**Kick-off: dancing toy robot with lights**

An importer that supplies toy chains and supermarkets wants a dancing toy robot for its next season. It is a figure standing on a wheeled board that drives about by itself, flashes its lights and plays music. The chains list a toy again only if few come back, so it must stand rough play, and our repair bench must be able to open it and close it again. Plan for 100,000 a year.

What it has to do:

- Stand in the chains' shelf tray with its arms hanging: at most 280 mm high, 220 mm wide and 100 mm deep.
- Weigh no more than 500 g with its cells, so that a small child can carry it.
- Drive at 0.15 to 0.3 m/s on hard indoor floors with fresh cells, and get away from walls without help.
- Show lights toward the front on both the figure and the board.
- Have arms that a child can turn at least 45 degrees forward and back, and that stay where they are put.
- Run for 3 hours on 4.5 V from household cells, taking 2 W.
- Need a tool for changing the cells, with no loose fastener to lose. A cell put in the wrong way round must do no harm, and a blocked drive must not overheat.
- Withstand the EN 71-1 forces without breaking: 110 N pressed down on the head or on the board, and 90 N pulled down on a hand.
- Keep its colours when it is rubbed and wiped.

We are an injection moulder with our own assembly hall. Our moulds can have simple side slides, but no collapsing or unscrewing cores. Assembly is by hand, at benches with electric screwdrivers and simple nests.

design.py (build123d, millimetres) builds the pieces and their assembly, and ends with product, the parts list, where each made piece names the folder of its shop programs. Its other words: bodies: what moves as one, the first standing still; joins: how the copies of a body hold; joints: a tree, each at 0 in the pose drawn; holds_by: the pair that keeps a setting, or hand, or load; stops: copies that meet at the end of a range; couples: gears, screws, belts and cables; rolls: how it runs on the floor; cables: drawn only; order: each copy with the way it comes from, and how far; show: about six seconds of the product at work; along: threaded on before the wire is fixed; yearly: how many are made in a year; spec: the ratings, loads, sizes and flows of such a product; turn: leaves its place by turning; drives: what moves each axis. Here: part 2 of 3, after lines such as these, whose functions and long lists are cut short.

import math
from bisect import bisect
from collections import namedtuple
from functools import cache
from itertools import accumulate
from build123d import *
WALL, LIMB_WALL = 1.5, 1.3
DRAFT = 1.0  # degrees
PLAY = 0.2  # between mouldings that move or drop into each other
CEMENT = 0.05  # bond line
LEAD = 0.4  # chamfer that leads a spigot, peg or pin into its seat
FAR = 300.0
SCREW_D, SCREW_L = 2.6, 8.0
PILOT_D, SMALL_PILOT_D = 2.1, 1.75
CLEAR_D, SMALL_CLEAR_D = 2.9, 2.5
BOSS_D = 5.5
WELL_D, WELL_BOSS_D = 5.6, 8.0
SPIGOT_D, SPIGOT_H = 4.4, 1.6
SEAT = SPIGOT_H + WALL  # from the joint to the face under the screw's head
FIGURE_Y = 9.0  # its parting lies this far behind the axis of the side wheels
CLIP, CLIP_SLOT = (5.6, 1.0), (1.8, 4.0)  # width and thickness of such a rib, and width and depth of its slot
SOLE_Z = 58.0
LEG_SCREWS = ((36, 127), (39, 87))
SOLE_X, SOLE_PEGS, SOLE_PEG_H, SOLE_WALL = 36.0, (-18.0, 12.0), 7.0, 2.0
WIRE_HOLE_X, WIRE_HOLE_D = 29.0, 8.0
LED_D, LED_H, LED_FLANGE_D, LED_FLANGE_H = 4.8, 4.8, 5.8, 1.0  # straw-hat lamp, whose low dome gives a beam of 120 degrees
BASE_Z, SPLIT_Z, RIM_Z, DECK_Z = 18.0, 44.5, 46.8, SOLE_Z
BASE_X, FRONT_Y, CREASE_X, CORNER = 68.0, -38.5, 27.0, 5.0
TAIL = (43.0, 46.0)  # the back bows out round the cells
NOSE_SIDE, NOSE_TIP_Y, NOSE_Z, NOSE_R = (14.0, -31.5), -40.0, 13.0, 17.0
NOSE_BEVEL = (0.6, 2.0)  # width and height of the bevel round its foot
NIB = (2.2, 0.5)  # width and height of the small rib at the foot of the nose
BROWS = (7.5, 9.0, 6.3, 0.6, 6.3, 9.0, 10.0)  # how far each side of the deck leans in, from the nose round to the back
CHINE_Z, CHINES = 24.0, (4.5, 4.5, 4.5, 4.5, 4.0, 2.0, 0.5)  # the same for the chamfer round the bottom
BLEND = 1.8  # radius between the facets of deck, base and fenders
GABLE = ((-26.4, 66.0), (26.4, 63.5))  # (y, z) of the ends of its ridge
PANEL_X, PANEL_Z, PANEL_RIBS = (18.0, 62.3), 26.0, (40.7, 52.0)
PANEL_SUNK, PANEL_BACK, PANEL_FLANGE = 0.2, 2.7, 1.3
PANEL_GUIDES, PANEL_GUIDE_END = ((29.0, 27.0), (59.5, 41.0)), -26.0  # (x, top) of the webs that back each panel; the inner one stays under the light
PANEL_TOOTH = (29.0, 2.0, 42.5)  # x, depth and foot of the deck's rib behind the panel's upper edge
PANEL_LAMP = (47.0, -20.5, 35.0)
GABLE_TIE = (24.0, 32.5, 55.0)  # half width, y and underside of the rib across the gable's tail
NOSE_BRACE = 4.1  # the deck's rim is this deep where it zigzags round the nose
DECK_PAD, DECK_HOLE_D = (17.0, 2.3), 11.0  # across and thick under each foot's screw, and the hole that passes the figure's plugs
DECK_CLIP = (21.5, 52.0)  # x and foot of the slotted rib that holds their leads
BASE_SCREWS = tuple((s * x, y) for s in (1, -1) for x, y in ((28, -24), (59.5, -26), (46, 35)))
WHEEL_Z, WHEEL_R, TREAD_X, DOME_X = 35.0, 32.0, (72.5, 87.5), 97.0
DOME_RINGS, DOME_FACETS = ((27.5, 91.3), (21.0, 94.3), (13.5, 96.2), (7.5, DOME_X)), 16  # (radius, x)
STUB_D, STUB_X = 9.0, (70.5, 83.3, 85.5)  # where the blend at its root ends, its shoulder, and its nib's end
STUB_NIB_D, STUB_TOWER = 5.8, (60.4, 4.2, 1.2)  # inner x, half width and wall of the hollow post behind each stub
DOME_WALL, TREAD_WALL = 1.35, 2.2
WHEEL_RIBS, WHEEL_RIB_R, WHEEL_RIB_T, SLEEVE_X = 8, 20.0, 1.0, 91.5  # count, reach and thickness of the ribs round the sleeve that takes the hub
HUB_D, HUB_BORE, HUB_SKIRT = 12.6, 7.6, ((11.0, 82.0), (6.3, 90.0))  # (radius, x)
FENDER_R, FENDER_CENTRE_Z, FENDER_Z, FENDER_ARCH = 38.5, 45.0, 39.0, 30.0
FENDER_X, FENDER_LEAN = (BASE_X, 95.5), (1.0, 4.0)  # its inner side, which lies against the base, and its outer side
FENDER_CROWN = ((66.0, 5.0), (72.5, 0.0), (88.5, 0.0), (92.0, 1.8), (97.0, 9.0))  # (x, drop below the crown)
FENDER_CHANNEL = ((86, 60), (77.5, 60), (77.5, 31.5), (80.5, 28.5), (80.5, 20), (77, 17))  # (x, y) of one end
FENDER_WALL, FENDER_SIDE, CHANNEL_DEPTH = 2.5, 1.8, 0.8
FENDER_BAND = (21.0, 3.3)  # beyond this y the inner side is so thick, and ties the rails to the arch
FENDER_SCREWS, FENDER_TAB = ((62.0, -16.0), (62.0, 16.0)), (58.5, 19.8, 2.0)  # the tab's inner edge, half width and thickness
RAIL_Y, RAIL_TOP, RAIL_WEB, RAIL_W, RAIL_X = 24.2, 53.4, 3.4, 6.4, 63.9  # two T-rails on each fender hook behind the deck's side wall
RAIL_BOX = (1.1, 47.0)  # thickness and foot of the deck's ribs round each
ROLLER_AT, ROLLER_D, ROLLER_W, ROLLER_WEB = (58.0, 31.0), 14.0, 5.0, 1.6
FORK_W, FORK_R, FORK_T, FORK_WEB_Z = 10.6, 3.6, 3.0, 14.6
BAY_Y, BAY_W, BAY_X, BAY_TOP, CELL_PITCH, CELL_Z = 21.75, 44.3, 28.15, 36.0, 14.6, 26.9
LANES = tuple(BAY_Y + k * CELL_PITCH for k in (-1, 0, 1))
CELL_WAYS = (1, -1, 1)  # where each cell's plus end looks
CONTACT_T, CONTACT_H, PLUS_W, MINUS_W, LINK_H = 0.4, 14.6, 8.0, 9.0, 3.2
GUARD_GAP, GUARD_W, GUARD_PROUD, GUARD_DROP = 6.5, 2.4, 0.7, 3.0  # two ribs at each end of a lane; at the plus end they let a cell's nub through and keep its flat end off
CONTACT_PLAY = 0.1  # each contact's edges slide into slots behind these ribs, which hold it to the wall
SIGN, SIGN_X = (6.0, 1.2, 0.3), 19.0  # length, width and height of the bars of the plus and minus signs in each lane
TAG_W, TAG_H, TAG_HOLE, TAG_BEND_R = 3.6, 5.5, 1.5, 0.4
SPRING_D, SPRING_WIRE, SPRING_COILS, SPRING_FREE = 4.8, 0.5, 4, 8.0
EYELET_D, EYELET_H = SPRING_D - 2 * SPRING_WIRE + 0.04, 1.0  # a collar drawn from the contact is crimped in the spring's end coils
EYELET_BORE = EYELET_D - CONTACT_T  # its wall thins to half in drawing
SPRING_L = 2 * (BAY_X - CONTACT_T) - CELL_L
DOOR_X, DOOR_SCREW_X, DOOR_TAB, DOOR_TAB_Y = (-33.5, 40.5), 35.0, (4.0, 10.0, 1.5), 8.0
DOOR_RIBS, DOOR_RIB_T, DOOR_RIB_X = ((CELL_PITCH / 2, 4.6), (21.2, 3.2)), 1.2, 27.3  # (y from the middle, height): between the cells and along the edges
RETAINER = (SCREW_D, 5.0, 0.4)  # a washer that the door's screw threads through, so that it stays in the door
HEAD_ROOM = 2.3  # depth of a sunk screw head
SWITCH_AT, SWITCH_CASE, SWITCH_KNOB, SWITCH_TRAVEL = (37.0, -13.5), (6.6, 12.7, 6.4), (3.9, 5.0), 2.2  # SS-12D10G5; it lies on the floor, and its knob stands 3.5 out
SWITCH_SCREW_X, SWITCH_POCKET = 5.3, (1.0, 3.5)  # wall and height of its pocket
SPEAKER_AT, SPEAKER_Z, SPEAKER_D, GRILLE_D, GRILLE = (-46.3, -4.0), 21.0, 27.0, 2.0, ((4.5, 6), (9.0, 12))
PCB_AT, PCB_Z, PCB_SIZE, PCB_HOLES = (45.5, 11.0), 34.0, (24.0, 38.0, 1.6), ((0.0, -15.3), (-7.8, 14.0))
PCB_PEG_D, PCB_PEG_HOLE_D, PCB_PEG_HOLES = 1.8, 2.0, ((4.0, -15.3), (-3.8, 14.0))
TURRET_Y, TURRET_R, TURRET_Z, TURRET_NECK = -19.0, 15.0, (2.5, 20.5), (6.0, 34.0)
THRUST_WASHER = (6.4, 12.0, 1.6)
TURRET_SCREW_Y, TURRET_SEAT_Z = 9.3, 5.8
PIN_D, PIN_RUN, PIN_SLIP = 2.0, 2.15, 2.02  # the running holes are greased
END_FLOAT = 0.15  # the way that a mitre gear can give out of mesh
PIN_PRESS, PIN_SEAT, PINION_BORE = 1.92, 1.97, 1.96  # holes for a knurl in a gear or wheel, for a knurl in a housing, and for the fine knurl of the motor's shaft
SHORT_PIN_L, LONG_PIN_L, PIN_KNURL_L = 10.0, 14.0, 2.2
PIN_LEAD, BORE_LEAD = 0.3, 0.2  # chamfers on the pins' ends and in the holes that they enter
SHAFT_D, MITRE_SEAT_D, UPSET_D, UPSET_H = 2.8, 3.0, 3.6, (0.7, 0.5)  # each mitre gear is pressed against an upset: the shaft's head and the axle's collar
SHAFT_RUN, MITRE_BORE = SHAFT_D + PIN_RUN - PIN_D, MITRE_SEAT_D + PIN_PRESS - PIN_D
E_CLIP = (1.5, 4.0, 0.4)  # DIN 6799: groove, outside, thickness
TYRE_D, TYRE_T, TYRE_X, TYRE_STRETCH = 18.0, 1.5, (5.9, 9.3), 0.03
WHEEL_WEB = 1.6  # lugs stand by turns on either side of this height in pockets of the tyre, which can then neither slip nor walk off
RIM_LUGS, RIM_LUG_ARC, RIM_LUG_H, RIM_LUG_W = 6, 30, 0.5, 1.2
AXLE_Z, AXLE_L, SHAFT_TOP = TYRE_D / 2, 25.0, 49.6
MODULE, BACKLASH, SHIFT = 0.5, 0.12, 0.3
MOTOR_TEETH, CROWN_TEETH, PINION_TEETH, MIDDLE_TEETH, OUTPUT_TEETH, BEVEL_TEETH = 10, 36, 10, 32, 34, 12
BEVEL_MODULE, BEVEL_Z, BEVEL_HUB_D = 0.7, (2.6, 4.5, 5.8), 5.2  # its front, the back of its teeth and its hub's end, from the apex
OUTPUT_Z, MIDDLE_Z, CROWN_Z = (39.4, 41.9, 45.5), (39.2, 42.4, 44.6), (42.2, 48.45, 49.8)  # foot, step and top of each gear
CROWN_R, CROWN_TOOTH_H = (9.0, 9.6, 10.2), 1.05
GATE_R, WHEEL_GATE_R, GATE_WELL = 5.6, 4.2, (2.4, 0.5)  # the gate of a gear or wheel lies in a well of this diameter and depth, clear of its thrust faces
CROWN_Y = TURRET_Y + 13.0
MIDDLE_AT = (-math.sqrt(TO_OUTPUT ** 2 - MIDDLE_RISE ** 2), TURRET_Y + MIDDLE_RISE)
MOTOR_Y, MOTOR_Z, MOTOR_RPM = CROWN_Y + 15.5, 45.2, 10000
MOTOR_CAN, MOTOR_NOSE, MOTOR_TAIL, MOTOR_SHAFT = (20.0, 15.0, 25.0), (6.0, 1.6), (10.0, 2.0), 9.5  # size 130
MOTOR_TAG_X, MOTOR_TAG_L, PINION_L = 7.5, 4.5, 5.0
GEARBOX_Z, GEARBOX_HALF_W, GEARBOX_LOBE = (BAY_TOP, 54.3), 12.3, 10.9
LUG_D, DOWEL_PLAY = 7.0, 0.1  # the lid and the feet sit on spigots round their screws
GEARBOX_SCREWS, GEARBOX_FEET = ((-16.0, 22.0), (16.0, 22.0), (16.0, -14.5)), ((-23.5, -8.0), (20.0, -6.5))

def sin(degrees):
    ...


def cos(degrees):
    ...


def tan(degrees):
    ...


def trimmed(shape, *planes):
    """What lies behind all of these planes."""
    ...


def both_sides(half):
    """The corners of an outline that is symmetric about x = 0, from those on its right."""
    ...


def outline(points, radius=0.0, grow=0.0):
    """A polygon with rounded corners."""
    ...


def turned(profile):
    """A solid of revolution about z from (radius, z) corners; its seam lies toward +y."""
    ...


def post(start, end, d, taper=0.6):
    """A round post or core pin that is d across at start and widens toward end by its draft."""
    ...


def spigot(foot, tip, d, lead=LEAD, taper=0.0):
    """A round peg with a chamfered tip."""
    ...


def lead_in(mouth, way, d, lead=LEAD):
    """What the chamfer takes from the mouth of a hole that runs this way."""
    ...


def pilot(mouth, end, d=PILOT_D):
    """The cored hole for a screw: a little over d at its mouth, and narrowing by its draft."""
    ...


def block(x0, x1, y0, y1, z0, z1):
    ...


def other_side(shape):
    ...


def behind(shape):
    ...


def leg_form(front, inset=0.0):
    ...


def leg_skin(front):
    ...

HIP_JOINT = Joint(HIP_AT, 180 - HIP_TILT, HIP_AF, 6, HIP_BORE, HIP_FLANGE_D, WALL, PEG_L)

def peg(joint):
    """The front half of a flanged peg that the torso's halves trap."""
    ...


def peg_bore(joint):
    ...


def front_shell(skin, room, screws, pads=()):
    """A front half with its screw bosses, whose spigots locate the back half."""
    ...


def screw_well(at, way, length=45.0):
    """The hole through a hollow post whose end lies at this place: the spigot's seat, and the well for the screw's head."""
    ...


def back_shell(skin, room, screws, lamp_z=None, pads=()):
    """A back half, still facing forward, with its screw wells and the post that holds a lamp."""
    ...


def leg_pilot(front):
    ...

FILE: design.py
@cache
def leg_half(front):
    peg_y, foot = -abs(SOLE_PEGS[not front]), SOLE_Z - SOLE_PEG_H
    with BuildPart() as leg:
        add((front_shell if front else back_shell)(leg_skin(front), leg_form(front, LIMB_WALL), LEG_SCREWS))
        add(peg(HIP_JOINT))
        add(peg_bore(HIP_JOINT), mode=Mode.SUBTRACT)
        add(post((WIRE_HOLE_X, 0, SOLE_Z - 1), (WIRE_HOLE_X, 0, SOLE_Z + 2 * WALL), WIRE_HOLE_D, 0), mode=Mode.SUBTRACT)
        add(spigot((SOLE_X, peg_y, SOLE_Z), (SOLE_X, peg_y, foot), BOSS_D, 2 * LEAD, 0.6))
        add(leg_pilot(front), mode=Mode.SUBTRACT)
    return leg.part if front else behind(leg.part)


def make_left_leg_front():
    return leg_half(True)


def make_left_leg_back():
    return leg_half(False)


def make_right_leg_front():
    return mirror(leg_half(True), Plane.YZ)


def make_right_leg_back():
    return mirror(leg_half(False), Plane.YZ)


# ---- The board's skin: flat facets, each moved in by the inset
def facet(a, b, c, inside, inset):
    """The plane through three corners, looking away from a point inside."""
    a, b, c = Vector(a), Vector(b), Vector(c)
    normal = (b - a).cross(c - a).normalized()
    normal *= math.copysign(1, normal.dot(a - Vector(inside)))
    return Plane(a - normal * inset, z_dir=normal)


RIM = (NOSE_SIDE, (CREASE_X, FRONT_Y), (BASE_X - CORNER, FRONT_Y), (BASE_X, FRONT_Y + CORNER), (BASE_X, -FRONT_Y - CORNER), (BASE_X - CORNER, -FRONT_Y), TAIL, (0, TAIL[1]))
CHINE_IN = (SPLIT_Z - CHINE_Z) * tan(DRAFT)


def sides(z0, in0, z1, ins, inset):
    """A facet along each edge of the rim on the +x side; it lies in0 inside the rim at height z0, and its one of ins at z1."""
    for a, b, in1 in zip(map(Vector, RIM), map(Vector, RIM[1:]), ins):
        way = Vector(0, 0, 1).cross(b - a).normalized()
        low, high = way * in0 + Vector(0, 0, z0), way * in1 + Vector(0, 0, z1)
        yield facet(a + low, b + low, a + high, (BASE_X / 2, 0, SPLIT_Z), inset)


@cache
def deck_form(inset=0.0):
    low = SPLIT_Z - inset
    wing = trimmed(block(0, FAR, -FAR, FAR, low, DECK_Z - inset), *sides(SPLIT_Z, 0, RIM_Z, [0.1] * len(BROWS), inset), *sides(RIM_Z, 0.1, DECK_Z, BROWS, inset))
    inside, (x, y) = (0, 0, SPLIT_Z + 5), NOSE_SIDE
    (front, back), brow = [(0, *end) for end in GABLE], TAIL[1] - BROWS[-1] - 1
    gable = trimmed(block(0, 2 * x, -FAR, brow - inset, DECK_Z - 4, FAR) + block(0, 2 * x, -FAR, 0, low, DECK_Z), facet(front, back, (x - 0.5, front[1] + 2.5, DECK_Z), inside, inset),
                    facet((0, NOSE_TIP_Y, SPLIT_Z), (x, y, SPLIT_Z), (0, NOSE_TIP_Y + 0.1, RIM_Z), inside, inset),
                    facet((0, NOSE_TIP_Y + 0.1, RIM_Z), (x, y + 0.1, RIM_Z), front, inside, inset),
                    facet(back, (0, brow, DECK_Z), (x, brow - 6, DECK_Z), inside, inset))
    with BuildPart() as deck:
        add([wing, gable])
        mirror(about=Plane.YZ)
        if not inset:
            fillet([edge for edge in deck.edges().filter_by_position(Axis.Z, DECK_Z - 0.01, DECK_Z + 0.01) if abs(edge.center().X) > x + 1], BLEND)
    return deck.part


@cache
def base_wing(inset):
    with BuildPart() as wing:
        add(trimmed(block(0, FAR, -FAR, FAR, BASE_Z + inset, SPLIT_Z + inset), *sides(SPLIT_Z, 0, CHINE_Z, [CHINE_IN] * len(CHINES), inset), *sides(CHINE_Z, CHINE_IN, BASE_Z, CHINES, inset)))
        if not inset:
            fillet([edge for edge in wing.edges() if edge.center().Z < SPLIT_Z - 1 and NOSE_R < edge.center().X and edge.center().Y < -FRONT_Y - CORNER - 1], BLEND)
    return wing.part


def nose(inset):
    """Its half on the +x side: a prow at the rim that becomes a ring round the turret."""
    (x, y), r = NOSE_SIDE, NOSE_R - inset
    slant = math.degrees(math.atan2(y - NOSE_TIP_Y, x))
    low, high = NOSE_Z - inset, SPLIT_Z + inset

    def ring(angle, radius=r, z=low):
        return Vector(radius * sin(angle), TURRET_Y - radius * cos(angle), z)

    tip, cheek = Vector(0, NOSE_TIP_Y + inset / cos(slant), high), Vector(x - 0.7 * inset, y + 0.75 * inset, high)
    flank, tail = ring(90, r + 0.6, high), ring(180, r + 0.6, high)
    top = Wire([Edge.make_line(tip, cheek), Edge.make_three_point_arc(cheek, ring(70, r + 1.1, high), flank),
                Edge.make_three_point_arc(flank, ring(135, r + 0.6, high), tail), Edge.make_line(tail, tip)])
    foot = Wire([*(Edge.make_three_point_arc(ring(a), ring((a + b) / 2), ring(b)) for a, b in ((0, 48), (48, 90), (90, 180))), Edge.make_line(ring(180), ring(0))])
    return Solid.make_loft([foot, top], ruled=True)


@cache
def base_form(inset=0.0):
    with BuildPart() as base:
        add([base_wing(inset), nose(inset)])
        mirror(about=Plane.YZ)
    return base.part


# ---- The board's pieces
def upright(places, d, z0, z1, taper=0.6):
    """Posts or core pins, d across at z0."""
    return [post((x, y, z0), (x, y, z1), d, taper) for x, y in places]


def pilots(places, z0, z1, d=PILOT_D):
    return [pilot((x, y, z0), (x, y, z1), d) for x, y in places]


def rib(x0, x1, y0, y1, z0, z1, taper=0.6):
    """A block that has this plan at z0 and widens toward z1 by its draft."""
    with BuildPart() as solid:
        with BuildSketch(Plane.XY.offset(z0)), Locations(((x0 + x1) / 2, (y0 + y1) / 2)):
            Rectangle(abs(x1 - x0), abs(y1 - y0))
        extrude(amount=abs(z1 - z0), dir=(0, 0, math.copysign(1, z1 - z0)), taper=-taper)
    return solid.part


def paired(shapes):
    return [*shapes, *map(other_side, shapes)]


FOOT_SCREWS = tuple((s * SOLE_X, FIGURE_Y + y) for s in (1, -1) for y in SOLE_PEGS)
FOOT_SEAT_Z = SOLE_Z - SOLE_PEG_H - 0.1 - WALL
TAB_Z, FEET_Z = SPLIT_Z - FENDER_TAB[2] - 0.1, MOTOR_Z - SEAT
FENDER_POSTS = tuple((s * x, y) for s in (1, -1) for x, y in FENDER_SCREWS)
PCB_POSTS = tuple((PCB_AT[0] + x, PCB_AT[1] + y) for x, y in PCB_HOLES)
PCB_PEGS = tuple((PCB_AT[0] + x, PCB_AT[1] + y) for x, y in PCB_PEG_HOLES)
SWITCH_POSTS = tuple((SWITCH_AT[0] + s * SWITCH_SCREW_X, SWITCH_AT[1]) for s in (1, -1))
DOOR_SCREW = ((DOOR_SCREW_X, BAY_Y),)
FLOOR_Z, BAY_ROOF = BASE_Z + WALL, BAY_TOP - WALL
DOOR_CUP_Z, SWITCH_TOP = BASE_Z + HEAD_ROOM + WALL, FLOOR_Z + SWITCH_CASE[2]
GUIDE_Y = FRONT_Y + PANEL_BACK + CHINE_IN + 0.3


def spigots(places, foot, tip, d=SPIGOT_D, lead=LEAD):
    return [spigot((x, y, foot), (x, y, tip), d, lead) for x, y in places]


def rail_slots():
    """The slots in the deck's sides that go down over the fenders' rails, with their flared mouths."""
    half = RAIL_WEB / 2 + PLAY
    side = ((half + 2 * LEAD, SPLIT_Z), (half, SPLIT_Z + 3 * LEAD), (half - 0.12, RAIL_TOP + PLAY))
    with BuildPart() as slots:
        with BuildSketch(Plane.YZ.offset(RAIL_X)), GridLocations(2 * RAIL_Y, 0, 2, 1):
            add(outline(both_sides(side)))
        extrude(amount=BASE_X + 1 - RAIL_X)
    return paired(slots.solids())


def make_deck():
    stop = rib(-GEARBOX_LOBE, GEARBOX_LOBE, TURRET_Y - 0.5, TURRET_Y + 0.5, GEARBOX_Z[1] + PLAY, GABLE[0][1])  # it backs the gearbox when the toy lands on its turret
    tie = rib(-GABLE_TIE[0], GABLE_TIE[0], GABLE_TIE[1] - WALL / 2, GABLE_TIE[1] + WALL / 2, GABLE_TIE[2], GABLE[0][1])
    pads = upright(FOOT_SCREWS, DECK_PAD[0], DECK_Z - DECK_PAD[1], DECK_Z)
    bosses = upright(BASE_SCREWS, BOSS_D, SPLIT_Z, DECK_Z) + upright(FOOT_SCREWS, WELL_BOSS_D + 0.4, FOOT_SEAT_Z, DECK_Z)
    (clip_x, clip_z), (tooth_x, tooth_depth, tooth_z) = DECK_CLIP, PANEL_TOOTH
    clip = (rib(clip_x - CLIP[1] / 2, clip_x + CLIP[1] / 2, FIGURE_Y - CLIP[0] / 2, FIGURE_Y + CLIP[0] / 2, clip_z, DECK_Z)
            - rib(clip_x - 2, clip_x + 2, FIGURE_Y - CLIP_SLOT[0] / 2, FIGURE_Y + CLIP_SLOT[0] / 2, clip_z + CLIP_SLOT[1], clip_z - 1))
    tooth = rib(tooth_x - 0.5, tooth_x + 0.5, FRONT_Y, GUIDE_Y + tooth_depth, tooth_z, DECK_Z)
    back, near = RAIL_X - 2 * PLAY, RAIL_Y - RAIL_W / 2 - 0.5  # ribs box each fender's rail in, and bridge its slot
    boxes = [rib(back - RAIL_BOX[0], x, s * (near - RAIL_BOX[0]), s * y, RAIL_BOX[1], DECK_Z) for x, y in ((BASE_X, near), (back, -FRONT_Y)) for s in (1, -1)]
    boss_x, boss_y = BASE_SCREWS[1]
    boxes.append(rib(boss_x, back - 0.5, boss_y - BOSS_D / 2 + PLAY, boss_y + BOSS_D / 2 - PLAY, RAIL_BOX[1], DECK_Z))
    zigzag = ((0, NOSE_TIP_Y), NOSE_SIDE, (CREASE_X, FRONT_Y))
    with BuildPart() as brace:
        with BuildSketch(Plane.XY.offset(SPLIT_Z)):
            add(outline(both_sides((*((x, y + NOSE_BRACE) for x, y in zigzag), (SOLE_X, FRONT_Y), (SOLE_X, NOSE_TIP_Y - 2)))))
        extrude(amount=DECK_Z - SPLIT_Z, dir=(0, sin(DRAFT), cos(DRAFT)))
    with BuildPart() as deck:
        add(deck_form())
        add(deck_form(WALL).cut(stop, tie, clip, brace.part, *paired([tooth, *boxes]), *pads, *bosses), mode=Mode.SUBTRACT)
        add(paired([tooth & block(0, FAR, GUIDE_Y, 0, tooth_z, SPLIT_Z)]))
        add(spigots(BASE_SCREWS, SPLIT_Z, SPLIT_Z - SPIGOT_H))
        for x, y in BASE_SCREWS:
            add(pilots([(x, y)], SPLIT_Z - SPIGOT_H, DECK_Z - (4.5 if y > 0 else 2.5)), mode=Mode.SUBTRACT)
        add(upright(FOOT_SCREWS, BOSS_D + PLAY, FOOT_SEAT_Z + WALL, DECK_Z + 1), mode=Mode.SUBTRACT)
        add([lead_in((x, y, DECK_Z), (0, 0, -1), BOSS_D + 2 * PLAY) for x, y in FOOT_SCREWS], mode=Mode.SUBTRACT)
        add(upright(FOOT_SCREWS, CLEAR_D, SPLIT_Z, DECK_Z, 0), mode=Mode.SUBTRACT)
        add(upright([(WIRE_HOLE_X, FIGURE_Y)], DECK_HOLE_D, SPLIT_Z, DECK_Z + 1, 0), mode=Mode.SUBTRACT)
        add(rail_slots(), mode=Mode.SUBTRACT)
    return deck.part


def window(grow, top):
    """The light window on the +x side."""
    return rib(PANEL_X[0] - grow + 0.1, PANEL_X[1] + grow - 0.1, FRONT_Y - 5, FRONT_Y + 10, PANEL_Z - grow, top)


def tab_windows():
    return [block(DOOR_X[0] - DOOR_TAB[0] - 0.3, -BAY_X - WALL - 0.3, y - DOOR_TAB[1] / 2 - PLAY, y + DOOR_TAB[1] / 2 + PLAY, FLOOR_Z, FLOOR_Z + 3) for y in (BAY_Y - DOOR_TAB_Y, BAY_Y + DOOR_TAB_Y)]


def guards(end, y, leg):
    """The two ribs at this end of a lane, slotted for the edges of a contact's leg of this width."""
    face, half = BAY_X - CONTACT_T, (leg + PLAY) / 2
    slot = rib(end * (face - CONTACT_PLAY), end * (BAY_X + 2), y - half, y + half, BAY_ROOF, FLOOR_Z, 0.55)
    return [rib(end * (face - GUARD_PROUD), end * (BAY_X + 1), y + s * GUARD_GAP / 2, y + s * (GUARD_GAP / 2 + GUARD_W), CELL_Z - GUARD_DROP, BAY_ROOF) - slot for s in (1, -1)]


def bay_room():
    """The bay with its guards and signs, the slits for the contacts' tags, the door's recess, and the windows for the door's tabs."""
    y0, y1 = BAY_Y - BAY_W / 2, BAY_Y + BAY_W / 2
    length, width, height = SIGN
    with BuildPart() as room:
        add(rib(-BAY_X, BAY_X, y0 + 0.15, y1 - 0.15, BAY_ROOF, FLOOR_Z, 0.55))
        add([rib(-18, 18, y - 0.5, y + 0.5, BAY_ROOF - 3.5, BAY_ROOF, 2) for y in (BAY_Y - CELL_PITCH / 2, BAY_Y + CELL_PITCH / 2)], mode=Mode.SUBTRACT)
        for y, way in zip(LANES, CELL_WAYS):
            slit = block(BAY_X - CONTACT_T - PLAY, BAY_X, y - (TAG_W + PLAY) / 2, y + (TAG_W + PLAY) / 2, BAY_ROOF, BAY_TOP + 1)
            add([slit, other_side(slit)])
            add(guards(way, y, PLUS_W) + guards(-way, y, MINUS_W), mode=Mode.SUBTRACT)
            with BuildSketch(Plane.XY.offset(BAY_ROOF)):
                with Locations((SIGN_X, y), (-SIGN_X, y)):
                    Rectangle(width, length)
                with Locations((way * SIGN_X, y)):
                    Rectangle(length, width)
            extrude(amount=-height, mode=Mode.SUBTRACT)
        add(block(DOOR_X[0] - 0.1, DOOR_X[1] + PLAY, y0, y1, BASE_Z - 1, FLOOR_Z))
        add(tab_windows())
        add(upright(DOOR_SCREW, WELL_BOSS_D + 0.6, DOOR_CUP_Z, BASE_Z) + upright(DOOR_SCREW, RETAINER[1] + 0.4, DOOR_CUP_Z + RETAINER[2] + PLAY, FLOOR_Z))
    return room.part


def fork():
    """The two cheeks that carry the left roller's pin, and the web that ties them above the roller."""
    (x, y), gap = ROLLER_AT, ROLLER_W / 2 + 0.4
    with BuildPart() as cheeks:
        with BuildSketch(Plane.YZ.offset(x - 10)):
            with Locations((y, ROLLER_D / 2)):
                Circle(FORK_R)
            add(outline(((y - FORK_W / 2, CHINE_Z), (y + FORK_W / 2, CHINE_Z), (y + FORK_R * cos(6), ROLLER_D / 2 - FORK_R * sin(6)), (y - FORK_R * cos(6), ROLLER_D / 2 - FORK_R * sin(6)))))
        extrude(amount=20)
        add(rib(x - gap - FORK_T, x + gap + FORK_T, 0, 2 * y, 0, CHINE_Z), mode=Mode.INTERSECT)
        add(rib(x - gap, x + gap, 0, 2 * y, FLOOR_Z, 0), mode=Mode.SUBTRACT)
        add(rib(x - gap - 1, x + gap + 1, y - WALL / 2, y + WALL / 2, FORK_WEB_Z, FLOOR_Z))
    return cheeks.part


def roller_pin_hole():
    x, y = ROLLER_AT
    return post((x - 7, y, ROLLER_D / 2), (x, y, ROLLER_D / 2), PIN_SEAT, 0) + post((x, y, ROLLER_D / 2), (x + 7, y, ROLLER_D / 2), PIN_SLIP, 0)


def fender_notch():
    half = RAIL_Y + RAIL_W / 2 + PLAY
    return block(BASE_X - 2.5, BASE_X + 1, -half, half, TAB_Z, SPLIT_Z + 1)


def stub():
    """The left wheel's axle, with a round blend into the wall and a nib for the hub's flange."""
    (root, shoulder, end), radius, nib = STUB_X, STUB_D / 2, STUB_NIB_D / 2
    blend, tip = root - BASE_X, radius - (shoulder - root) * tan(0.6)
    with BuildPart() as axle:
        with BuildSketch(Plane.XZ):
            with BuildLine():
                Polyline((root, radius), (shoulder - LEAD, tip), (shoulder, tip - LEAD), (shoulder, nib), (end - LEAD, nib), (end, nib - LEAD), (end, 0),
                         (BASE_X - 1, 0), (BASE_X - 1, radius + blend), (BASE_X, radius + blend))
                TangentArc((root, radius), (BASE_X, radius + blend), tangent=(-cos(1), sin(1)))
            make_face()
        revolve(axis=Axis.X)
    return Pos(Z=WHEEL_Z) * axle.part


def stub_pilot():
    return pilot((STUB_X[2], 0, WHEEL_Z), (BASE_X - 2 * WALL, 0, WHEEL_Z))


def stub_tower():
    """The hollow post that backs the left stub."""
    x, half, wall = STUB_TOWER
    return rib(x, BASE_X, -half, half, TAB_Z, BASE_Z) - rib(x + wall, BASE_X + 1, wall - half, half - wall, TAB_Z, BASE_Z, -0.6)


def switch_pocket(grow, top):
    (x, y), (width, length, _) = SWITCH_AT, SWITCH_CASE
    return block(x - width / 2 - grow, x + width / 2 + grow, y - length / 2 - grow, y + length / 2 + grow, FLOOR_Z, top)


def make_lower_base():
    y0 = BAY_Y - BAY_W / 2 - WALL
    lamp_x, lamp_y, lamp_z = PANEL_LAMP
    (bevel_w, bevel_h), (pocket_wall, pocket_h) = NOSE_BEVEL, SWITCH_POCKET
    standing = [*upright(BASE_SCREWS, WELL_BOSS_D, SPLIT_Z, BASE_Z), *upright(FENDER_POSTS, BOSS_D, TAB_Z, BASE_Z), *upright(GEARBOX_FEET, BOSS_D, FEET_Z, BASE_Z),
                *upright(PCB_POSTS, BOSS_D - 0.5, PCB_Z, BASE_Z), *upright(PCB_PEGS, PCB_PEG_D + 1.6, PCB_Z, BASE_Z),
                *upright(SWITCH_POSTS, BOSS_D - 1, SWITCH_TOP, BASE_Z), switch_pocket(0.1 + pocket_wall, FLOOR_Z + pocket_h),
                rib(-BAY_X - WALL, BAY_X + WALL, y0, TAIL[1], BAY_TOP, BASE_Z), block(DOOR_X[0] - WALL, DOOR_X[1] + WALL, y0, TAIL[1], BASE_Z, FLOOR_Z + WALL),
                *upright(DOOR_SCREW, WELL_BOSS_D + 3.4, DOOR_CUP_Z + WALL + RETAINER[2], BASE_Z), *upright(DOOR_SCREW, BOSS_D, DOOR_CUP_Z + SCREW_L + 0.5, BASE_Z),
                *upright([SPEAKER_AT], SPEAKER_D + 2.6, SPEAKER_Z + 2, BASE_Z),
                *paired([stub_tower(), *(rib(x - 0.5, x + 0.5, GUIDE_Y, PANEL_GUIDE_END, top, BASE_Z) for x, top in PANEL_GUIDES)]),
                *paired([rib(lamp_x - 4.5, lamp_x + 4.5, lamp_y - 1.3, lamp_y - 0.1, lamp_z + 2.5, BASE_Z)])]
    with BuildPart() as base:
        add(base_form())
        add(Pos(Y=TURRET_Y) * turned(((NOSE_R - bevel_w, NOSE_Z), (NOSE_R + bevel_w, NOSE_Z + 2 * bevel_h), (2 * NOSE_R, NOSE_Z + 2 * bevel_h), (2 * NOSE_R, NOSE_Z))), mode=Mode.SUBTRACT)
        add(paired([fork(), stub()]))
        add(rib(-NIB[0] / 2, NIB[0] / 2, TURRET_Y - NOSE_R - NIB[1], TURRET_Y - NOSE_R + 1, NOSE_Z, NOSE_Z + 8))
        room = base_form(WALL)
        for feature in standing:
            room -= feature
        add(room, mode=Mode.SUBTRACT)
        add(spigots(GEARBOX_FEET, FEET_Z, FEET_Z + SPIGOT_H) + spigots(PCB_PEGS, PCB_Z, PCB_Z + PCB_SIZE[2] + 1, PCB_PEG_D, 1.5 * LEAD))
        add(bay_room(), mode=Mode.SUBTRACT)
        add(paired([window(0, SPLIT_Z + 1) - base_wing(WALL + 0.3), fender_notch()]), mode=Mode.SUBTRACT)
        for x, y in BASE_SCREWS:
            add(screw_well((x, y, SPLIT_Z), (0, 0, -1), SPLIT_Z - BASE_Z + 0.01), mode=Mode.SUBTRACT)
        for places, top in ((FENDER_POSTS, TAB_Z), (GEARBOX_FEET, FEET_Z + SPIGOT_H), (PCB_POSTS[:1], PCB_Z)):
            add(pilots(places, top, FLOOR_Z + 2.5), mode=Mode.SUBTRACT)
        add(pilots(PCB_POSTS[1:], PCB_Z, DOOR_CUP_Z + WALL), mode=Mode.SUBTRACT)
        add(pilots(DOOR_SCREW, DOOR_CUP_Z, DOOR_CUP_Z + SCREW_L - 0.7) + pilots(SWITCH_POSTS, SWITCH_TOP, FLOOR_Z, SMALL_PILOT_D), mode=Mode.SUBTRACT)
        add(switch_pocket(0.1, SWITCH_TOP + 1), mode=Mode.SUBTRACT)
        add(paired([stub_pilot(), roller_pin_hole()]), mode=Mode.SUBTRACT)
        add(upright([SPEAKER_AT], SPEAKER_D + PLAY, SPEAKER_Z, SPEAKER_Z + 2.1, 0) + upright([SPEAKER_AT], SPEAKER_D - 3, FLOOR_Z, SPEAKER_Z, 0), mode=Mode.SUBTRACT)
        with BuildSketch(Plane.XY.offset(BASE_Z)):
            with Locations(SPEAKER_AT):
                Circle(GRILLE_D / 2)
                for radius, count in GRILLE:
                    with PolarLocations(radius, count):
                        Circle(GRILLE_D / 2)
            with Locations(SWITCH_AT):
                Rectangle(SWITCH_KNOB[0] + 0.6, SWITCH_KNOB[0] + SWITCH_TRAVEL + 0.8)
        extrude(amount=WALL + 0.5, mode=Mode.SUBTRACT)
        with BuildSketch(Plane.XZ.offset(-lamp_y)), Locations([(s * lamp_x, lamp_z + 3) for s in (1, -1)]):
            SlotCenterToCenter(6, LED_D + 0.1, rotation=90)
        extrude(amount=2, both=True, mode=Mode.SUBTRACT)
    return base.part


@cache
def panel():
    top = SPLIT_Z - 0.1
    with BuildPart() as lens:
        add(base_wing(PANEL_SUNK) & window(-0.1, top))
        add(base_wing(WALL + 0.1) & window(PANEL_FLANGE, top))
        add(base_wing(PANEL_BACK).cut(*(post((x, FRONT_Y + PANEL_BACK - 0.3, PANEL_Z + 1), (x, FRONT_Y + PANEL_BACK - 0.6, top + 1), 2.4, 0) for x in PANEL_RIBS)), mode=Mode.SUBTRACT)
    return lens.part


def make_left_light_panel():
    return panel()


def make_right_light_panel():
    return mirror(panel(), Plane.YZ)


def make_battery_door():
    reach, width, thickness = DOOR_TAB
    with BuildPart() as door:
        add(block(*DOOR_X, BAY_Y - BAY_W / 2 + PLAY, BAY_Y + BAY_W / 2 - PLAY, BASE_Z, FLOOR_Z))
        chamfer(door.edges().filter_by(Axis.Y).group_by(Axis.Z)[0].sort_by(Axis.X)[0], WALL - 0.4)
        add([block(DOOR_X[0] - reach, DOOR_X[0] + 3, y - width / 2, y + width / 2, FLOOR_Z, FLOOR_Z + thickness) for y in (BAY_Y - DOOR_TAB_Y, BAY_Y + DOOR_TAB_Y)])
        add([rib(-DOOR_RIB_X, DOOR_RIB_X, BAY_Y + s * y - DOOR_RIB_T / 2, BAY_Y + s * y + DOOR_RIB_T / 2, FLOOR_Z + height, FLOOR_Z) for y, height in DOOR_RIBS for s in (1, -1)])
        add(upright(DOOR_SCREW, WELL_BOSS_D, DOOR_CUP_Z, FLOOR_Z))
        add(upright(DOOR_SCREW, WELL_D, BASE_Z + HEAD_ROOM, BASE_Z) + upright(DOOR_SCREW, CLEAR_D, BASE_Z, DOOR_CUP_Z, 0), mode=Mode.SUBTRACT)
    return door.part


def arch(x, radius, low):
    """The fender's outline at x: a half circle on two legs that splay by their draft."""
    lean = 2 * DRAFT
    knee = Vector(x, radius * cos(lean), FENDER_CENTRE_Z + radius * sin(lean))
    foot = Vector(x, knee.Y + (knee.Z - low) * tan(lean), low)
    knee2, foot2 = (Vector(p.X, -p.Y, p.Z) for p in (knee, foot))
    return Wire([Edge.make_line(foot, knee), Edge.make_three_point_arc(knee, (x, 0, FENDER_CENTRE_Z + radius), knee2), Edge.make_line(knee2, foot2), Edge.make_line(foot2, foot)])


def tunnel(x0, x1, radius):
    return Solid.extrude(Face(arch(x0, radius, FENDER_Z - 3)), (x1 - x0, 0, 0))

@cache
def fender_form(inset=0.0):
    crown = Solid.make_loft([arch(x, FENDER_R - drop - inset * (1 + drop / 12), FENDER_Z - inset) for x, drop in FENDER_CROWN], ruled=True)
    (inner, outer), side = FENDER_LEAN, inset * FENDER_SIDE / FENDER_WALL
    with BuildPart() as fender:
        add(trimmed(crown, Plane((FENDER_X[0] + side, 0, FENDER_Z), z_dir=(-cos(inner), 0, sin(inner))), Plane((FENDER_X[1] - side, 0, FENDER_Z), z_dir=(cos(outer), 0, sin(outer)))))
        if not inset:
            fillet(fender.edges().filter_by(GeomType.CIRCLE) + fender.edges().filter_by(GeomType.ELLIPSE), BLEND)
    return fender.part


def rail(y):
    """A T that stands on the fender's tab; its head leans with the deck's wall."""
    face, lean = BASE_X - WALL - PLAY, (BROWS[3] - 0.1) / (DECK_Z - RIM_Z)
    top = face - 0.1 - lean * (RAIL_TOP - RIM_Z)
    with BuildPart() as head:
        with BuildSketch(Plane.XZ.offset(-y)):
            add(outline(((RAIL_X, TAB_Z), (face, TAB_Z), (face - 0.1, RIM_Z), (top + lean * 3 * LEAD, RAIL_TOP - 3 * LEAD), (top - LEAD, RAIL_TOP), (RAIL_X + 0.15, RAIL_TOP))))
        extrude(amount=RAIL_W, both=True)
        add(rib(0, FAR, y - RAIL_W / 2, y + RAIL_W / 2, TAB_Z, RAIL_TOP, -0.6), mode=Mode.INTERSECT)
        add(rib(RAIL_X + 0.5, FENDER_X[0] + 1, y - RAIL_WEB / 2, y + RAIL_WEB / 2, TAB_Z, RAIL_TOP, -0.6))
    return head.part


def make_fender():
    (inner, half, thickness), (tower_x, tower_y, wall) = FENDER_TAB, STUB_TOWER
    bands = [rib(0, FENDER_X[0] + FENDER_BAND[1], s * FENDER_BAND[0], s * 2 * FENDER_R, FENDER_Z - 1, FENDER_CENTRE_Z + FENDER_R, DRAFT) for s in (1, -1)]
    with BuildPart() as channel:
        with BuildSketch(Plane.XY.offset(FENDER_Z - 1)):
            add(outline((*FENDER_CHANNEL, *((x, -y) for x, y in FENDER_CHANNEL[::-1]))))
        extrude(amount=2 * FENDER_R, taper=-0.6)
        add(tunnel(BASE_X, DOME_X, FENDER_R - CHANNEL_DEPTH), mode=Mode.SUBTRACT)
    with BuildPart() as fender:
        add(fender_form())
        add(channel.part, mode=Mode.SUBTRACT)
        add([block(x, FENDER_X[0] + 1, -y, y, TAB_Z, TAB_Z + thickness) for x, y in ((inner, half), (RAIL_X, RAIL_Y + RAIL_W / 2))])
        add([rail(RAIL_Y), rail(-RAIL_Y)])
        add(rib(tower_x + wall + 0.1, BASE_X - WALL - 0.1, wall - tower_y + 0.1, tower_y - wall - 0.1, TAB_Z, TAB_Z - SPIGOT_H, -8))  # it locates the fender in the stub's post
        add([fender_form(FENDER_WALL).cut(*bands), tunnel(TREAD_X[1], DOME_X + 1, FENDER_ARCH)], mode=Mode.SUBTRACT)
        add(post((BASE_X - 1, 0, WHEEL_Z), (TREAD_X[0], 0, WHEEL_Z), 2 * (TAB_Z - WHEEL_Z) - PLAY, 0), mode=Mode.SUBTRACT)
        add(upright(FENDER_SCREWS, CLEAR_D, TAB_Z, SPLIT_Z, 0), mode=Mode.SUBTRACT)
    return fender.part


def dome():
    """The faceted side of a wheel."""
    rings = ((WHEEL_R - 0.8, TREAD_X[1]), *DOME_RINGS)

    def corner(k, i):
        angle = (i + k / 2) * 360 / DOME_FACETS
        return Vector(rings[k][0] * cos(angle), rings[k][0] * sin(angle), rings[k][1])

    faces = [[corner(k, i) for i in range(DOME_FACETS)] for k in (0, len(rings) - 1)]
    for k in range(len(rings) - 1):
        for i in range(DOME_FACETS):
            faces += [[corner(k, i), corner(k, i + 1), corner(k + 1, i)], [corner(k, i + 1), corner(k + 1, i + 1), corner(k + 1, i)]]
    return Solid(Shell([Face(Wire.make_polygon(points)) for points in faces]))


def wheel_room(tread, inset):
    return turned(((0, TREAD_X[0] - 1), (WHEEL_R - tread, TREAD_X[0] - 1), (WHEEL_R - tread - 0.3, TREAD_X[1] - inset),
                   *((r - 0.4 - inset * r / WHEEL_R, x - inset) for r, x in DOME_RINGS), (0, DOME_X - inset)))


def make_side_wheel():
    """Its z counts outward from the middle of the board, as does its hub's."""
    with BuildPart() as sleeve:
        add(post((0, 0, SLEEVE_X), (0, 0, DOME_X), HUB_D + 2.6, 1))
        with PolarLocations(0, WHEEL_RIBS):
            add(rib(HUB_D / 2, WHEEL_RIB_R, -WHEEL_RIB_T / 2, WHEEL_RIB_T / 2, SLEEVE_X, DOME_X))
    with BuildPart() as wheel:
        add(turned(((0, TREAD_X[0]), (WHEEL_R, TREAD_X[0]), (WHEEL_R - 0.3, TREAD_X[1]), (0, TREAD_X[1]))))
        add(dome())
        add(wheel_room(TREAD_WALL, DOME_WALL) - sleeve.part, mode=Mode.SUBTRACT)
        add([post((0, 0, TREAD_X[1]), (0, 0, DOME_X - WALL), HUB_D + 2 * CEMENT, 0), post((0, 0, TREAD_X[1]), (0, 0, DOME_X), HUB_BORE + PLAY, 0)], mode=Mode.SUBTRACT)
        add(lead_in((0, 0, SLEEVE_X), (0, 0, 1), HUB_D + 2 * CEMENT), mode=Mode.SUBTRACT)
    return wheel.part


def make_wheel_hub():
    """It runs on the stub, and its flange lies between the stub's shoulder and the washer."""
    (skirt_r, skirt_x), (_, root_x) = HUB_SKIRT
    start, step, seat, end = STUB_X[0] + PLAY, STUB_X[1] + 0.1, STUB_X[2] - PLAY, DOME_X - WALL
    bore, nib, tube = (STUB_D + PLAY) / 2, (STUB_NIB_D + PLAY) / 2 + 0.05, HUB_D / 2
    with BuildPart() as hub:
        add(turned(((bore + LEAD, start), (tube - 0.3, start), (tube - 0.1, root_x - 2.6), (skirt_r - 1.4, skirt_x), (skirt_r, skirt_x), (skirt_r - 0.05, skirt_x + 0.8), (tube, root_x), (tube - 0.07, end),
                    (bore + 0.11, end), (bore, seat), (nib, seat), (nib, step), (bore - (step - start) * tan(0.6), step), (bore, start + LEAD))))
    return hub.part


def make_roller():
    half, bore, rim, web = ROLLER_W / 2, PIN_RUN / 2, ROLLER_D / 2, ROLLER_WEB / 2
    side = ((bore, half - BORE_LEAD), (bore + BORE_LEAD, half), (bore + 1.2, half), (bore + 1.3, web), (rim - 1.6, web), (rim - 1.5, half), (rim - 0.6, half), (rim - 0.05, half - 0.6))
    with BuildPart() as roller:
        add(turned((*side, (rim, 0), *((r, -z) for r, z in side[::-1]))))
    return roller.part


def contact_legs(widths):
    """(x, width) of each leg of a contact; a minus leg carries a spring."""
    return [((k - (len(widths) - 1) / 2) * CELL_PITCH, width) for k, width in enumerate(widths)]


def contact_outline(widths):
    """Corners (x, y, radius) of a contact in the flat; the cells' axis is y = 0. A bridge's link passes under the guards."""
    top = BAY_ROOF - CELL_Z
    low, legs, corners = top - CONTACT_H, contact_legs(widths), []
    for x, width in legs[::-1]:
        right, left = (low + LINK_H * (x != end[0]) for end in (legs[-1], legs[0]))
        side = [(width / 2, top, 0.6), (TAG_W / 2, top, 0.0), (TAG_W / 2, top + TAG_H, 0.8)]
        corners += [(x + width / 2, right, 0.6), *((x + u, y, r) for u, y, r in side), *((x - u, y, r) for u, y, r in side[::-1]), (x - width / 2, left, 0.6)]
    return corners


TAG_HOLE_Y = BAY_ROOF - CELL_Z + TAG_H - TAG_W / 2
TAG_BEND_Y, TAG_BEND_L = BAY_TOP - CELL_Z - TAG_BEND_R + 0.05, math.pi / 2 * (TAG_BEND_R + CONTACT_T / 2)


def contact(widths, bent=True):
    """Its tags pass through the bay's roof and are bent over it."""
    corners, eyelets = contact_outline(widths), [(x, 0) for x, width in contact_legs(widths) if width == MINUS_W]
    with BuildPart() as plate:
        with BuildSketch() as flat:
            Polygon(*((x, y) for x, y, _ in corners), align=None)
            for x, y, radius in corners:
                if radius:
                    fillet(flat.vertices().sort_by_distance((x, y, 0))[0], radius)
            if len(widths) == 1:
                with Locations((0, TAG_HOLE_Y)):
                    Circle(TAG_HOLE / 2, mode=Mode.SUBTRACT)
        extrude(amount=CONTACT_T)
        if eyelets:
            add(upright(eyelets, EYELET_D, 0, -EYELET_H, 0))
            add(upright(eyelets, EYELET_BORE, CONTACT_T, -EYELET_H, 0), mode=Mode.SUBTRACT)
        if bent:
            bend = Axis((0, TAG_BEND_Y, -TAG_BEND_R), (-1, 0, 0))
            tips = plate.part.split(Plane.ZX.offset(TAG_BEND_Y + TAG_BEND_L), Keep.TOP)
            split(bisect_by=Plane.ZX.offset(TAG_BEND_Y), keep=Keep.BOTTOM)
            revolve(plate.faces().group_by(Axis.Y)[-1], bend, 90)
            add([tip.translate((0, -TAG_BEND_L, 0)).rotate(bend, 90) for tip in (tips if isinstance(tips, list) else tips.solids())])
    return plate.part


def make_end_contact():
    return contact((PLUS_W,))


def make_minus_contact():
    return contact((MINUS_W,))


def make_bridge_contact():
    return contact((MINUS_W, PLUS_W))


def make_right_bridge_contact():
    return contact((PLUS_W, MINUS_W))


def tube(bore, outside, length):
    with BuildPart() as ring:
        with BuildSketch():
            Circle(outside / 2)
            Circle(bore / 2, mode=Mode.SUBTRACT)
        extrude(amount=length)
    return ring.part


def make_contact_spring():
    return tube(SPRING_D - 2 * SPRING_WIRE, SPRING_D, SPRING_L)


def make_circuit_board():
    with BuildPart() as board:
        with BuildSketch():
            Rectangle(*PCB_SIZE[:2])
            with Locations(PCB_HOLES):
                Circle(CLEAR_D / 2, mode=Mode.SUBTRACT)
            with Locations(PCB_PEG_HOLES):
                Circle(PCB_PEG_HOLE_D / 2, mode=Mode.SUBTRACT)
        extrude(amount=PCB_SIZE[2])
    return board.part


# ---- Gears: involute teeth of 20 degrees, the first tooth on +x
def involute(angle):
    return math.tan(angle) - angle


def half_tooth(teeth, shift, radius, thinning=BACKLASH / 2):
    """Half the angle that a tooth fills at this radius, in radians."""
    pitch, pressure = MODULE * teeth / 2, math.radians(20)
    thickness = MODULE * (math.pi / 2 + 2 * shift * math.tan(pressure)) - thinning
    return thickness / (2 * pitch) + involute(pressure) - involute(math.acos(min(pitch * math.cos(pressure) / radius, 1)))


def flank(teeth, shift):
    """Root, foot, middle and tip of a flank as (radius, half angle)."""
    pitch = MODULE * teeth / 2
    root, tip = pitch + MODULE * (shift - 1.2), pitch + MODULE * (shift + (0.9 if shift > 0 else 1))
    foot = max(pitch * cos(20), root + 0.1)
    return [(r, half_tooth(teeth, shift, r)) for r in (root, foot, 0.6 * foot + 0.4 * tip, tip)]


def toothed(teeth, side):
    """The outline of a wheel from one flank."""
    with BuildSketch() as wheel:
        with BuildLine():
            for k in range(teeth):
                rise, fall, following = ([(r * math.cos(2 * math.pi * n / teeth + s * a), r * math.sin(2 * math.pi * n / teeth + s * a)) for r, a in side] for n, s in ((k, -1), (k, 1), (k + 1, -1)))
                Line(rise[0], rise[1])
                ThreePointArc(rise[1:])
                Line(rise[3], fall[3])
                ThreePointArc(fall[:0:-1])
                Polyline(fall[1], fall[0], following[0])
        make_face()
    return wheel.sketch


@cache
def spur(teeth, shift):
    return toothed(teeth, flank(teeth, shift))


def straight_hole(d, mouth, end, at=(0, 0)):
    """A straight hole along z with a lead-in at its mouth."""
    return [post((*at, mouth), (*at, end), d, 0), lead_in((*at, mouth), (0, 0, end - mouth), d, BORE_LEAD)]


def gate_well(face, way, radius=GATE_R):
    """The well in a face at this height; way: 1 if the face looks up."""
    return post((radius, 0, face - way * GATE_WELL[1]), (radius, 0, face), GATE_WELL[0], 10)


def make_motor_pinion():
    with BuildPart() as pinion:
        extrude(spur(MOTOR_TEETH, SHIFT), amount=PINION_L)
        add(straight_hole(PINION_BORE, 0, PINION_L), mode=Mode.SUBTRACT)
    return pinion.part


def crown_tooth():
    """At each radius the crown's tooth is that of a rack which meshes with the motor's pinion."""
    root, sections = CROWN_Z[1], []
    for radius in CROWN_R:
        rolling = radius * MOTOR_TEETH / CROWN_TEETH
        slope = math.tan(math.acos(MODULE * MOTOR_TEETH / 2 * cos(20) / rolling))
        half = math.pi * radius / CROWN_TEETH - rolling * half_tooth(MOTOR_TEETH, SHIFT, rolling) - BACKLASH / 2
        corners = [(half + (z - MOTOR_Z - rolling) * slope, z) for z in (root - CROWN_TOOTH_H, root)]
        sections.append(Wire.make_polygon([(radius, y, z) for y, z in both_sides(corners)]))
    return Solid.make_loft(sections, ruled=True)


def make_crown_gear():
    """The gears' z counts from the floor."""
    foot, step, top = CROWN_Z
    with BuildPart() as gear:
        extrude(Plane.XY.offset(foot) * spur(PINION_TEETH, SHIFT), amount=step - foot)
        add(post((0, 0, step), (0, 0, top), 2 * CROWN_R[-1] + 0.3, 0))
        with PolarLocations(0, CROWN_TEETH):
            add(crown_tooth())
        add([*straight_hole(PIN_RUN, foot, top), gate_well(top, 1)], mode=Mode.SUBTRACT)
    return gear.part


def make_middle_gear():
    foot, step, top = MIDDLE_Z
    with BuildPart() as gear:
        extrude(Plane.XY.offset(foot) * spur(PINION_TEETH, SHIFT), amount=step - foot)
        extrude(Plane.XY.offset(step) * spur(MIDDLE_TEETH, -SHIFT), amount=top - step)
        add([*straight_hole(PIN_RUN, foot, top), gate_well(top, 1)], mode=Mode.SUBTRACT)
    return gear.part


def make_output_gear():
    foot, step, top = OUTPUT_Z
    with BuildPart() as gear:
        extrude(Plane.XY.offset(foot) * spur(OUTPUT_TEETH, -SHIFT), amount=step - foot)
        add(upright([(0, 0)], 4.4, top, step, 1))
        add([*straight_hole(PIN_PRESS, foot, top), gate_well(foot, -1)], mode=Mode.SUBTRACT)
    return gear.part


def make_bevel_gear():
    """A mitre gear with its apex at the origin. Its teeth are those of the spur gear that rolls on its back cone."""
    front, back, end = BEVEL_Z
    pitch = MODULE * BEVEL_TEETH / 2
    side = [(pitch * r * cos(45) / (2 * pitch - r * sin(45)), angle / cos(45)) for r, angle in flank(BEVEL_TEETH / cos(45), 0)]
    with BuildPart() as gear:
        loft([Plane.XY.offset(z) * toothed(BEVEL_TEETH, [(r * z / pitch, angle) for r, angle in side]) for z in (front, back)], ruled=True)
        add(upright([(0, 0)], BEVEL_MODULE * (BEVEL_TEETH + 2 * cos(45)), 0, end, 0), mode=Mode.INTERSECT)
        add(upright([(0, 0)], BEVEL_HUB_D, back, end, 0))
        add(upright([(0, 0)], MITRE_BORE, 0, end, 0), mode=Mode.SUBTRACT)
    return gear.part


def pointed(z, way):
    """The corners of a rod's end at this height, from the axis outward; way: 1 if the rod goes up from it."""
    return (0, z), (PIN_D / 2 - PIN_LEAD, z), (PIN_D / 2, z + way * PIN_LEAD)


def rod_profile(length):
    return (*pointed(0, 1), *pointed(length, -1)[::-1])


def make_short_pin():
    return turned(rod_profile(SHORT_PIN_L))


def make_long_pin():
    return turned(rod_profile(LONG_PIN_L))


MITRE_Z, CLIP_Z = (AXLE_Z + BEVEL_Z[0], AXLE_Z + BEVEL_Z[2]), OUTPUT_Z[2] + 0.05
GROOVE_Z = (CLIP_Z, CLIP_Z + E_CLIP[2] + 0.05)


def shaft_profile():
    """Head, seat for the mitre gear, journal, and the shoulder and seat for the output gear; z counts from the floor."""
    foot, head, seat, journal = MITRE_Z[0] - UPSET_H[0], UPSET_D / 2, MITRE_SEAT_D / 2, SHAFT_D / 2
    return ((0, foot), (head - PLAY, foot), (head, foot + PLAY), (head, MITRE_Z[0]), (seat, MITRE_Z[0]), (seat, MITRE_Z[1] - PIN_LEAD), (journal, MITRE_Z[1]),
            (journal, OUTPUT_Z[0]), (PIN_D / 2, OUTPUT_Z[0]), *pointed(SHAFT_TOP, -1)[::-1])


def make_output_shaft():
    with BuildPart() as shaft:
        add(turned(shaft_profile()))
        add(Pos(Z=GROOVE_Z[0]) * tube(E_CLIP[0], SHAFT_D, GROOVE_Z[1] - GROOVE_Z[0]), mode=Mode.SUBTRACT)
    return shaft.part


def axle_profile():
    """Its thick middle has a shoulder for each wheel and a collar for the mitre gear; z counts from its middle."""
    seat, collar, shoulder, front = MITRE_SEAT_D / 2, UPSET_D / 2, TYRE_X[0], -BEVEL_Z[0]
    step = ((PIN_D / 2, shoulder), (seat - BORE_LEAD, shoulder), (seat, shoulder - BORE_LEAD))
    return (*pointed(-AXLE_L / 2, 1), *((r, -z) for r, z in step), (seat, front), (collar, front), (collar, front + UPSET_H[1]), (seat, front + UPSET_H[1]),
            *step[::-1], *pointed(AXLE_L / 2, -1)[::-1])


def make_axle():
    return turned(axle_profile())


# ---- The turret, about its own axis
DRUM_WALL, SHAFT_BOSS_D = 1.4, 5.6
TURRET_SCREWS = ((0, TURRET_SCREW_Y), (0, -TURRET_SCREW_Y))
BEARING_X, BEARING_Z = TYRE_X[1] + 0.4, AXLE_Z - PIN_RUN / 2


def drum(inset):
    low, top = TURRET_Z
    radius = TURRET_R - inset
    return turned(((0, low - inset), (radius, low - inset), (radius - (top - low) * tan(0.6), top - inset), (0, top - inset)))


def make_turret():
    low, top = TURRET_Z
    bearings = paired([rib(BEARING_X + 0.12, TURRET_R, -2.2, 2.2, BEARING_Z, top)])
    with BuildPart() as turret:
        add(drum(0))
        add(spigot((0, 0, top), (0, 0, TURRET_NECK[1]), TURRET_NECK[0] - PLAY, LEAD, 0.6))
        add(drum(DRUM_WALL).cut(*bearings, *upright([(0, 0)], SHAFT_BOSS_D, MITRE_Z[1] + END_FLOAT, top), *upright(TURRET_SCREWS, 4.6, TURRET_SEAT_Z, top)), mode=Mode.SUBTRACT)
        with BuildSketch(Plane.YZ), Locations((0, AXLE_Z - 2)):
            SlotCenterToCenter(4, PIN_RUN, rotation=90)
        extrude(amount=AXLE_L / 2 + END_FLOAT, both=True, mode=Mode.SUBTRACT)
        add(upright([(0, 0)], SHAFT_RUN, MITRE_Z[1], TURRET_NECK[1]) + pilots(TURRET_SCREWS, TURRET_SEAT_Z, top - 3, SMALL_PILOT_D), mode=Mode.SUBTRACT)
        add(lead_in((0, 0, MITRE_Z[1] + END_FLOAT), (0, 0, 1), SHAFT_RUN, PIN_LEAD), mode=Mode.SUBTRACT)
    return turret.part


COVER_SEAT_Z = TURRET_SEAT_Z - 1.3


def make_turret_cover():
    low = TURRET_Z[0]
    with BuildPart() as cover:
        with BuildSketch(Plane.XY.offset(low)):
            Circle(TURRET_R - DRUM_WALL - 0.15)
            with Locations([(s * sum(TYRE_X) / 2, 0) for s in (1, -1)]):
                RectangleRounded(TYRE_X[1] - TYRE_X[0] + 0.7, 16.4, 0.6, mode=Mode.SUBTRACT)
        extrude(amount=DRUM_WALL)
        add(upright(TURRET_SCREWS, 7.0, TURRET_SEAT_Z, low + DRUM_WALL))
        add(paired([rib(BEARING_X + 0.5, AXLE_L / 2, -1.2, 1.2, BEARING_Z, low + DRUM_WALL)]))
        add(upright(TURRET_SCREWS, 4.7, COVER_SEAT_Z, low) + upright(TURRET_SCREWS, SMALL_CLEAR_D, low, TURRET_SEAT_Z, 0), mode=Mode.SUBTRACT)
    return cover.part


TYRE_W, RIM_R = TYRE_X[1] - TYRE_X[0], TYRE_D / 2 - TYRE_T


def rim_lugs(upper, reach, play=0.0):
    """Every second lug of a wheel or pocket of a tyre: those above the web's face, or those below it."""
    with BuildPart() as lugs:
        with BuildSketch(Plane.XY.offset(WHEEL_WEB)):
            with PolarLocations(0, RIM_LUGS // 2, upper * 360 / RIM_LUGS):
                add(outline([(r * cos(a), r * sin(a)) for r, a in ((RIM_R - 1, -RIM_LUG_ARC / 2 - play), (TYRE_D, -RIM_LUG_ARC / 2 - play), (TYRE_D, RIM_LUG_ARC / 2 + play), (RIM_R - 1, RIM_LUG_ARC / 2 + play))]))
            Circle(RIM_R + RIM_LUG_H, mode=Mode.INTERSECT)
        extrude(amount=reach if upper else -reach, taper=-DRAFT if play else DRAFT)
    return lugs.solids()


def make_drive_wheel():
    """It stands on its outer face."""
    with BuildPart() as wheel:
        add(turned(((0, 0), (RIM_R - 0.03, 0), (RIM_R, WHEEL_WEB), (RIM_R - 0.03, TYRE_W), (RIM_R - 1.3, TYRE_W), (RIM_R - 1.4, WHEEL_WEB), (2.35, WHEEL_WEB), (2.15, TYRE_W), (0, TYRE_W))))
        add([*rim_lugs(False, RIM_LUG_W), *rim_lugs(True, RIM_LUG_W)])
        add([*straight_hole(PIN_PRESS, TYRE_W, 0), gate_well(0, -1, WHEEL_GATE_R)], mode=Mode.SUBTRACT)
    return wheel.part


def make_tyre():
    """It is stretched over its wheel."""
    inside, rim = RIM_R * (1 - TYRE_STRETCH), TYRE_D / 2
    with BuildPart() as tyre:
        add(turned(((inside, 0), (rim - 0.5, 0), (rim, 0.5), (rim, TYRE_W - 0.5), (rim - 0.5, TYRE_W), (inside, TYRE_W))))
        add([*rim_lugs(False, TYRE_W, 1), *rim_lugs(True, TYRE_W, 1)], mode=Mode.SUBTRACT)
    return tyre.part


# ---- The gearbox parts at the motor's axis
MOTOR_END = MOTOR_Y + MOTOR_CAN[2]
SHAFT_AT, CROWN_AT = (0, TURRET_Y), (0, CROWN_Y)
COLLAR_Z = TURRET_Z[1] + THRUST_WASHER[2]


def gearbox_form(z, inset):
    """The half of the case that reaches to z, or the room in it."""
    end, half = z - math.copysign(inset, z - MOTOR_Z), GEARBOX_HALF_W - inset
    with BuildPart() as case:
        add(rib(-half, half, TURRET_Y + 4 + inset, MOTOR_END + 0.2 + WALL - inset, MOTOR_Z, end, -0.6))
        add(upright([SHAFT_AT, MIDDLE_AT], 2 * (GEARBOX_LOBE - inset), MOTOR_Z, end, -0.6))
    return case.part


def tail_holes(grow=0.0):
    """The seat for the motor's tail and the holes for its tags."""
    return [post((x, MOTOR_END - 1, MOTOR_Z), (x, MOTOR_END + 2, MOTOR_Z), d + grow, 0) for x, d in ((0, MOTOR_TAIL[0] + 0.1), (MOTOR_TAG_X, 2.6), (-MOTOR_TAG_X, 2.6))]


def gearbox_half(z, bosses):
    """A half with the wall and the seats that hold the motor."""
    wall = rib(-GEARBOX_HALF_W, GEARBOX_HALF_W, MOTOR_Y - WALL, MOTOR_Y - 0.15, MOTOR_Z, z)
    with BuildPart() as half:
        add(gearbox_form(z, 0))
        add(gearbox_form(z, WALL).cut(wall, *bosses), mode=Mode.SUBTRACT)
        add(post((0, MOTOR_Y - 3, MOTOR_Z), (0, MOTOR_Y + 1, MOTOR_Z), MOTOR_NOSE[0] + 0.1, 0), mode=Mode.SUBTRACT)
        add(tail_holes(), mode=Mode.SUBTRACT)
    return half.part


def lugs(places, z):
    """Flat ears from the case out to these places, from its parting to this height."""
    with BuildPart() as ears:
        with BuildSketch(Plane.XY.offset(MOTOR_Z)):
            for x, y in places:
                SlotCenterPoint((x / 2, y), (x, y), LUG_D)
        extrude(amount=z - MOTOR_Z, taper=DRAFT)
        add([gearbox_form(end, WALL / 2) for end in GEARBOX_Z], mode=Mode.SUBTRACT)
    return ears.part
